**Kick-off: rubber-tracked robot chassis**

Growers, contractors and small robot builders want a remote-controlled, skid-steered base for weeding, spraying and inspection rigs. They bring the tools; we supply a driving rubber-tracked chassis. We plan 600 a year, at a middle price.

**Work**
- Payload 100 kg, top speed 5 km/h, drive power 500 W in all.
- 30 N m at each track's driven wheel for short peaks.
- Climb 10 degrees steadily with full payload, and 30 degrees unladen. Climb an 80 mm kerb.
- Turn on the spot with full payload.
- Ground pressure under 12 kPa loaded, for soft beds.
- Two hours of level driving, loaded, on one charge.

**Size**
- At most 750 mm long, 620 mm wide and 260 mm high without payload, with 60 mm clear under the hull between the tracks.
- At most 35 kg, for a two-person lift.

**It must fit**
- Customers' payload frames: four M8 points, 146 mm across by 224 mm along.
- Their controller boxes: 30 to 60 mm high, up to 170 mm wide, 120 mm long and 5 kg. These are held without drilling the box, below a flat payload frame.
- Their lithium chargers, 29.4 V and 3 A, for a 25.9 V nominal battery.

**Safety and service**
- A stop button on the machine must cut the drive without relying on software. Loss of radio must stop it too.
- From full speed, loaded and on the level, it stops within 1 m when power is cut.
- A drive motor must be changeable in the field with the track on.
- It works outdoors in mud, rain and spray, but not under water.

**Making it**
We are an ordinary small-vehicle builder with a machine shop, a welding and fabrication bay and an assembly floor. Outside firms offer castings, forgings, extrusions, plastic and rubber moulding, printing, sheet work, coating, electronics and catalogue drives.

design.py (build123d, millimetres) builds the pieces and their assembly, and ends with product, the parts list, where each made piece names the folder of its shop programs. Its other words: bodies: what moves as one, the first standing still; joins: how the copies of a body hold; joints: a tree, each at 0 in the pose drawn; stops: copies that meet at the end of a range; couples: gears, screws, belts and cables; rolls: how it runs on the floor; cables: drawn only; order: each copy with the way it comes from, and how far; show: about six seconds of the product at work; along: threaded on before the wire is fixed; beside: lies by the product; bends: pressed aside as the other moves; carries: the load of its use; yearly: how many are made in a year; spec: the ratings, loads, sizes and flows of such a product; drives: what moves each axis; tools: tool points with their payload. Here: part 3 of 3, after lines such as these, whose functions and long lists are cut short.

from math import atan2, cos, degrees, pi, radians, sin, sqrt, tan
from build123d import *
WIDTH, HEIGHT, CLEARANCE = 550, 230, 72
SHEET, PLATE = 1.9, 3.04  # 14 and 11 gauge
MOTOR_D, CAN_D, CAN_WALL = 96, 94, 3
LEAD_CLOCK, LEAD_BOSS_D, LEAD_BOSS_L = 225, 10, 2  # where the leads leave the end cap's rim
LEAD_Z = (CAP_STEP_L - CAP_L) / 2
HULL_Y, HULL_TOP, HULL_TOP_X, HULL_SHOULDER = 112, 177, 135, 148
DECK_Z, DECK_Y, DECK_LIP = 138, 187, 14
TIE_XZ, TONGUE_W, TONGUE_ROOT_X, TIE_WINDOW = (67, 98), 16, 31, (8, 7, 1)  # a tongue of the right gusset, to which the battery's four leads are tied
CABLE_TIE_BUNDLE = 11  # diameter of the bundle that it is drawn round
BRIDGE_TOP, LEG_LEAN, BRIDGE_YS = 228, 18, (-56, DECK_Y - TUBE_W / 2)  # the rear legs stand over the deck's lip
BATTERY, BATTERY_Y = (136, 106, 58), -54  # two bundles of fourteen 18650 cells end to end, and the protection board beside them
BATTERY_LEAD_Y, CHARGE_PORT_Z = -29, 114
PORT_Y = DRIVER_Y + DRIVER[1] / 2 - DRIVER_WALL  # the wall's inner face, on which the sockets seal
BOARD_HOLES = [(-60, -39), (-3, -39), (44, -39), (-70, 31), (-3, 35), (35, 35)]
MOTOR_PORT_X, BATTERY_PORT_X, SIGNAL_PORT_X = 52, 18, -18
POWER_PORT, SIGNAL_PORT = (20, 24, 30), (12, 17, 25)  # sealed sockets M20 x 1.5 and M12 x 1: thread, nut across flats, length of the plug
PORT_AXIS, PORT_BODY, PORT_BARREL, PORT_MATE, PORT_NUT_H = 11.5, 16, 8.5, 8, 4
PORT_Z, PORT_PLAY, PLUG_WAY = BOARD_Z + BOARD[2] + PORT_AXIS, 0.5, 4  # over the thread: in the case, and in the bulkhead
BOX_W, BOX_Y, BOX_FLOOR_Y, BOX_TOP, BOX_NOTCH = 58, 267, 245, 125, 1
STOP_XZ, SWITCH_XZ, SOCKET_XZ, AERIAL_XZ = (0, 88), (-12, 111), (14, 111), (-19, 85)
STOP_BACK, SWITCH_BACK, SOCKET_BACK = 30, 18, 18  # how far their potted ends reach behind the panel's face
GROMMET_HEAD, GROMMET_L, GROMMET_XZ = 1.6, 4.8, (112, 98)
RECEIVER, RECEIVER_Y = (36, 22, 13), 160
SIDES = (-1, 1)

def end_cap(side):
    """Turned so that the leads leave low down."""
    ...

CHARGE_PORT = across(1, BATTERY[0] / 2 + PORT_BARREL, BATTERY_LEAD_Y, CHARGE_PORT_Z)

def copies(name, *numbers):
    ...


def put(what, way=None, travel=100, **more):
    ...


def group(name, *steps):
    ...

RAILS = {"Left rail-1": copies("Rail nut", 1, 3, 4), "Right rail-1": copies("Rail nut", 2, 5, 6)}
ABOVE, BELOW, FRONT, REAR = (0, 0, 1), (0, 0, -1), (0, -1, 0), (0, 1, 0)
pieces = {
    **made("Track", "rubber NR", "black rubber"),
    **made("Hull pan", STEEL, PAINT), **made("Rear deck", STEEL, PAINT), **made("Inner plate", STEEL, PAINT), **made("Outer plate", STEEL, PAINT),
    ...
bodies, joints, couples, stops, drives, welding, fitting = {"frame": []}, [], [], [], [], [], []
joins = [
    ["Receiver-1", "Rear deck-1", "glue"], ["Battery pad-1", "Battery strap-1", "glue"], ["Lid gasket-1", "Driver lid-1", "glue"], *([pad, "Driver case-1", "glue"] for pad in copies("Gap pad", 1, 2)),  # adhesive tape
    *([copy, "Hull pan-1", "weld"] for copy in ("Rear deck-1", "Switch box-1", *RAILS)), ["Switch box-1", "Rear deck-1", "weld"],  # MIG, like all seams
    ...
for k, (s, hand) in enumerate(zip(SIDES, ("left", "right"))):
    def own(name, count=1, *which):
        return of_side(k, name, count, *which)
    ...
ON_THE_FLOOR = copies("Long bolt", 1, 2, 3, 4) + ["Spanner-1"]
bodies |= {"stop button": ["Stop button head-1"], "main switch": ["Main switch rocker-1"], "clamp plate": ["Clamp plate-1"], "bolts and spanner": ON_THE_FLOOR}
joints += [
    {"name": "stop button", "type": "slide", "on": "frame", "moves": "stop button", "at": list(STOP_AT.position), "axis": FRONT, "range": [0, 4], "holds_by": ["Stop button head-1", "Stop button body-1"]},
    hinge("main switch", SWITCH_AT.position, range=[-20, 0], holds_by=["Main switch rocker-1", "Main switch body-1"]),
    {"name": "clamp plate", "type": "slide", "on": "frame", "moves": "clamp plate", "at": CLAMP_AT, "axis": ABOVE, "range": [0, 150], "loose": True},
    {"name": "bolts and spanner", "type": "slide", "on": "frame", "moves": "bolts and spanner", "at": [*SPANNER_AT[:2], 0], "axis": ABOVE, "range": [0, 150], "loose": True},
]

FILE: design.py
order = [
    put("Hull pan-1"), put(copies("Driver nut", 1, 2, 3, 4), BELOW, 30), *welding, put("Rear deck-1", REAR, 120), put("Switch box-1", path=[[0, 0, -14], [0, 170, 0]]),
    *(step for rail, nuts in RAILS.items() for step in (group(rail, put(rail), put(nuts, BELOW, 30)), put(f"@{rail}", ABOVE, 70))),
    *(step for n, legs in enumerate(("Front leg", "Rear leg"), 1) for step in (
        group(f"bridge {n}", put(f"Bridge beam-{n}"), put(f"{legs}-1", (-1, 0, 0), 60), put(f"{legs}-2", (1, 0, 0), 60)), put(f"@bridge {n}", ABOVE, 170))),
    put(copies("Rivet nut", 1, 2, 3, 4), ABOVE, 30), put(copies("Clinch nut", 1, 2, 3), path=[[0, 15, 0], [0, 0, 90]]),
    put("Grommet-1", path=[[0, 15, 0], [0, 0, -70]]), put("Receiver-1", BELOW, 70),
    put("Charge socket-1", path=[[0, -15, 0], [0, 0, 40]]), put("Charge socket nut-1", REAR, 20), put("Charge cap-1", REAR, 20), put(["Aerial grommet-1", "Main switch body-1", "Main switch rocker-1"], REAR, 40),
    put(["Stop button body-1", "Stop button head-1"], REAR, 30), *(put(part, path=[[0, -35, 0], [0, 0, 60]]) for part in ("Stop button nut-1", "Stop button contacts-1")),
    *fitting,
    group("board", put("Driver board-1"), put(copies("Power socket", 1, 2) + ["Supply socket-1", "Signal socket-1"], ABOVE, 30)),
    group("driver", put("Driver case-1"), put(copies("Standoff", *range(1, len(BOARD_HOLES) + 1)), BELOW, 30), put(copies("Gap pad", 1, 2), ABOVE, 40), put("@board", path=[[0, -9, 0], [0, 0, 50]]),
          put(copies("Power socket nut", 1, 2) + ["Supply socket nut-1", "Signal socket nut-1"], REAR, 20), put(copies("Board screw", *range(1, len(BOARD_HOLES) + 1)), ABOVE, 40)),
    group("lid", put("Driver lid-1"), put("Lid gasket-1", BELOW, 20)), put("@driver", ABOVE, 170), put("@lid", ABOVE, 140), put(copies("Driver screw", 1, 2, 3, 4), ABOVE, 60),
    group("strap", put("Battery strap-1"), put(copies("Strap nut", 1, 2), ABOVE, 20), put("Battery pad-1", BELOW, 70)),
    *(put(what, path=[[0, 0, 66], [0, -120, 0]]) for what in ("Battery-1", "@strap")), put(copies("Strap screw", 1, 2), BELOW, 30),
    put(copies("Power plug", 1, 2) + ["Supply plug-1", "Signal plug-1"], path=[[0, 16, 0], [0, 0, -60]]), put("Charge plug-1", path=[[48, 0, 0], [0, 0, 70]]), put("Cable tie-1", in_place="tied"),
    put("Tray-1", FRONT, 240), put(copies("Tray bolt", 1, 2), path=[[0, 0, 17], [0, -60, 0]]), put(copies("Tray nut", 1, 2), BELOW, 80),
    put(copies("Tray screw", 1, 2), ABOVE, 30), put(copies("Flange screw", 1, 2, 3), FRONT, 30),
    put("Clamp plate-1", ABOVE, 60), put(copies("Long bolt", 1, 2, 4) + ["Spanner-1"], ABOVE, 30), put("Long bolt-3", ABOVE, 30),
]


def lead(d, colour, *corners):
    """Straight from corner to corner, with a bend of three diameters at each."""
    corners = [Vector(at) for at in corners]
    ways = [(b - a).normalized() for a, b in zip(corners, corners[1:])]
    through = [(corners[0], ways[0])]
    for at, before, after in zip(corners[1:], ways, ways[1:]):
        reach = 3 * d * tan(radians(before.get_angle(after)) / 2)
        through += [(at - before * reach, before), (at + after * reach, after)]
    return {"d": d, "finish": f"{colour} rubber", "through": [["frame", list(at), list(way)] for at, way in (*through, (corners[-1], ways[-1]))]}


POWER_TAIL, SIGNAL_TAIL = (PORT_Y + PORT_BARREL + size[2] for size in (POWER_PORT, SIGNAL_PORT))
RECEIVER_Z = DECK_Z - SHEET - RECEIVER[2]


def to_tongue(x, y, z):
    """From the grommet to the deck's tongue."""
    return (x, HULL_Y + 18, z), (x - 29, y, z)


def battery_lead(pole, colour):
    x, z, across_y = GROMMET_XZ[0] - 2.5, GROMMET_XZ[1] + 2.5 * pole, DECK_Y - CABLE_TIE_BUNDLE / 2 - 2.1
    return lead(4.2, colour, (BATTERY[0] / 2, BATTERY_LEAD_Y, z), (x, BATTERY_LEAD_Y, z), *to_tongue(x, across_y, z), (TIE_XZ[0] - TONGUE_W, across_y, z),
                (BATTERY_PORT_X, POWER_TAIL + 14, PORT_Z + 2.5 * pole), (BATTERY_PORT_X, POWER_TAIL, PORT_Z + 2.5 * pole))


def panel_lead(level, to, back):
    """From the battery's plug to the main switch or the charge socket."""
    x, z, across_y, start = GROMMET_XZ[0] + 2.5, GROMMET_XZ[1] + 2 * level, DECK_Y - SHEET - 1.8, (CHARGE_PORT * Pos(2 * level, 0, SIGNAL_PORT[2])).position
    return lead(3.5, "black", start, (x, start.Y, start.Z), (x, 20, start.Z), (x, 70, z), *to_tongue(x, across_y, z), (20, across_y, z), (20, 205, z),
                (to[0], BOX_Y - back - 14, to[1]), (to[0], BOX_Y - back, to[1]))


def motor_lead(side, pole):
    low, x = 80, side * MOTOR_PORT_X + 1.9 * pole
    start, bend = ((end_cap(side) * Pos(MOTOR_D / 2 + LEAD_BOSS_L + out, 0, LEAD_Z)).position + Vector(1.9 * pole, 0, 0) for out in (0, 10))
    return lead(3.6, "black", start, bend, (x, POWER_TAIL + 24, low), (x, POWER_TAIL + 8, PORT_Z), (x, POWER_TAIL, PORT_Z))


#   Battery rail, 25.9 V (21 to 29.4), 28 A steadily and 60 A for 3 s: pack, 4 mm2 leads, a sealed plug with a key of its own, two 20 A blade fuses in parallel on the driver board, both bridges.
#     The main switch works the pack's protection board, which precharges the board's capacitors and, switched off, leaves nothing live outside the pack.
#   Motors: each has a bridge of four 2.2 milliohm MOSFETs with dead time, a shunt in its lead, a 30 A changeover relay, a sealed plug and two 2.5 mm2 leads.
#     Driving or braking, the current is held to 14 A steadily, 22 A for a minute and 30 A for 10 s, and folded back when a bridge's thermistor passes 90 C.
#     At 22 A a bridge loses 4.5 W; the gap pads lead it into the case, which stands on the hull's floor.
#   Stop loop, 25.9 V, 0.15 A, fused at 0.5 A: M12 plug, stop button (NC), then the relays' coils, the gate drivers' enable and their 12 V converter.
#     The button shuts the bridges off and drops both relays without software, so one welded contact drives nothing. The radio's stop switch and its failsafe drop them too.
#   Braking without power: a dropped relay lays its motor across 0.39 ohm. From 5 km/h that is 29 A at first, and 100 kg stop within 0.5 m on the level.
#     It is no parking brake, and the gearmotors have none, nor encoders: with 100 kg on 10 degrees it creeps at 0.2 m/s, so it is parked across a slope.
#   5 V rail, 1 A, from a converter on the battery rail: microcontroller, current amplifiers, and the receiver by a 5-core lead (5 V, ground, throttle, steering, stop).
#   Charging, 29.4 V, 3 A: capped socket, M12 plug, and the pack's own 5 A fuse and diode, so the socket's pins are dead.
cables = [
    battery_lead(-1, "black"), battery_lead(1, "red"), *(motor_lead(side, pole) for side in SIDES for pole in SIDES),
    panel_lead(-1, SWITCH_XZ, SWITCH_BACK), panel_lead(1, SOCKET_XZ, SOCKET_BACK),
    lead(3.5, "black", (SIGNAL_PORT_X, SIGNAL_TAIL, PORT_Z - 2), (SIGNAL_PORT_X, 150, PORT_Z - 2), (STOP_XZ[0], 195, STOP_XZ[1]), (STOP_XZ[0], BOX_Y - STOP_BACK, STOP_XZ[1])),  # stop button
    lead(3.5, "black", (SIGNAL_PORT_X, SIGNAL_TAIL, PORT_Z + 2), (SIGNAL_PORT_X, 142, PORT_Z + 2), (-10, RECEIVER_Y, PORT_Z + 6), (-10, RECEIVER_Y, RECEIVER_Z)),  # receiver
    lead(1.2, "grey", (-15, RECEIVER_Y + 7, RECEIVER_Z), (-15, RECEIVER_Y + 7, 114), (-25, DECK_Y, 112), (-24, 236, 88), (AERIAL_XZ[0], BOX_Y - 12, AERIAL_XZ[1]), (AERIAL_XZ[0], BOX_Y + 22, AERIAL_XZ[1])),  # aerial
]

product = {
    "name": "Rubber-tracked robot chassis",
    "yearly": 600,
    "pieces": pieces, "bodies": bodies, "joins": joins, "joints": joints, "stops": stops, "couples": couples, "drives": drives, "cables": cables, "order": order,
    "rolls": {"along": FRONT, "wheels": [["left drive", "Sprocket half-1"], ["right drive", "Sprocket half-3"]]},  # the sprockets run in the tracks, which lie on the floor
    "bends": [[f"Cord ply-{n}", f"Idler-{n}"] for n in (1, 2)],  # the idler takes up or gives slack, and the cords don't stretch
    "tools": [{"on": "Bridge beam-1", "at": [0, sum(BRIDGE_YS) / 2, HEIGHT], "payload_kg": 100}],
    "carries": [{"on": copies("Bridge beam", 1, 2), "newtons": 981}],
    "beside": ON_THE_FLOOR,
    "show": [{"move": {"clamp plate": 150}, "seconds": 0.7}, {"move": {"roll": 1080}, "seconds": 2.6}, {"move": {"roll": 0}, "seconds": 2.6}],
    "spec": {"grams": 26500, "volts": 25.9, "watts": 500, "loads": [{"joint": f"{hand} drive", "newton_metres": 30} for hand in ("left", "right")]},
}
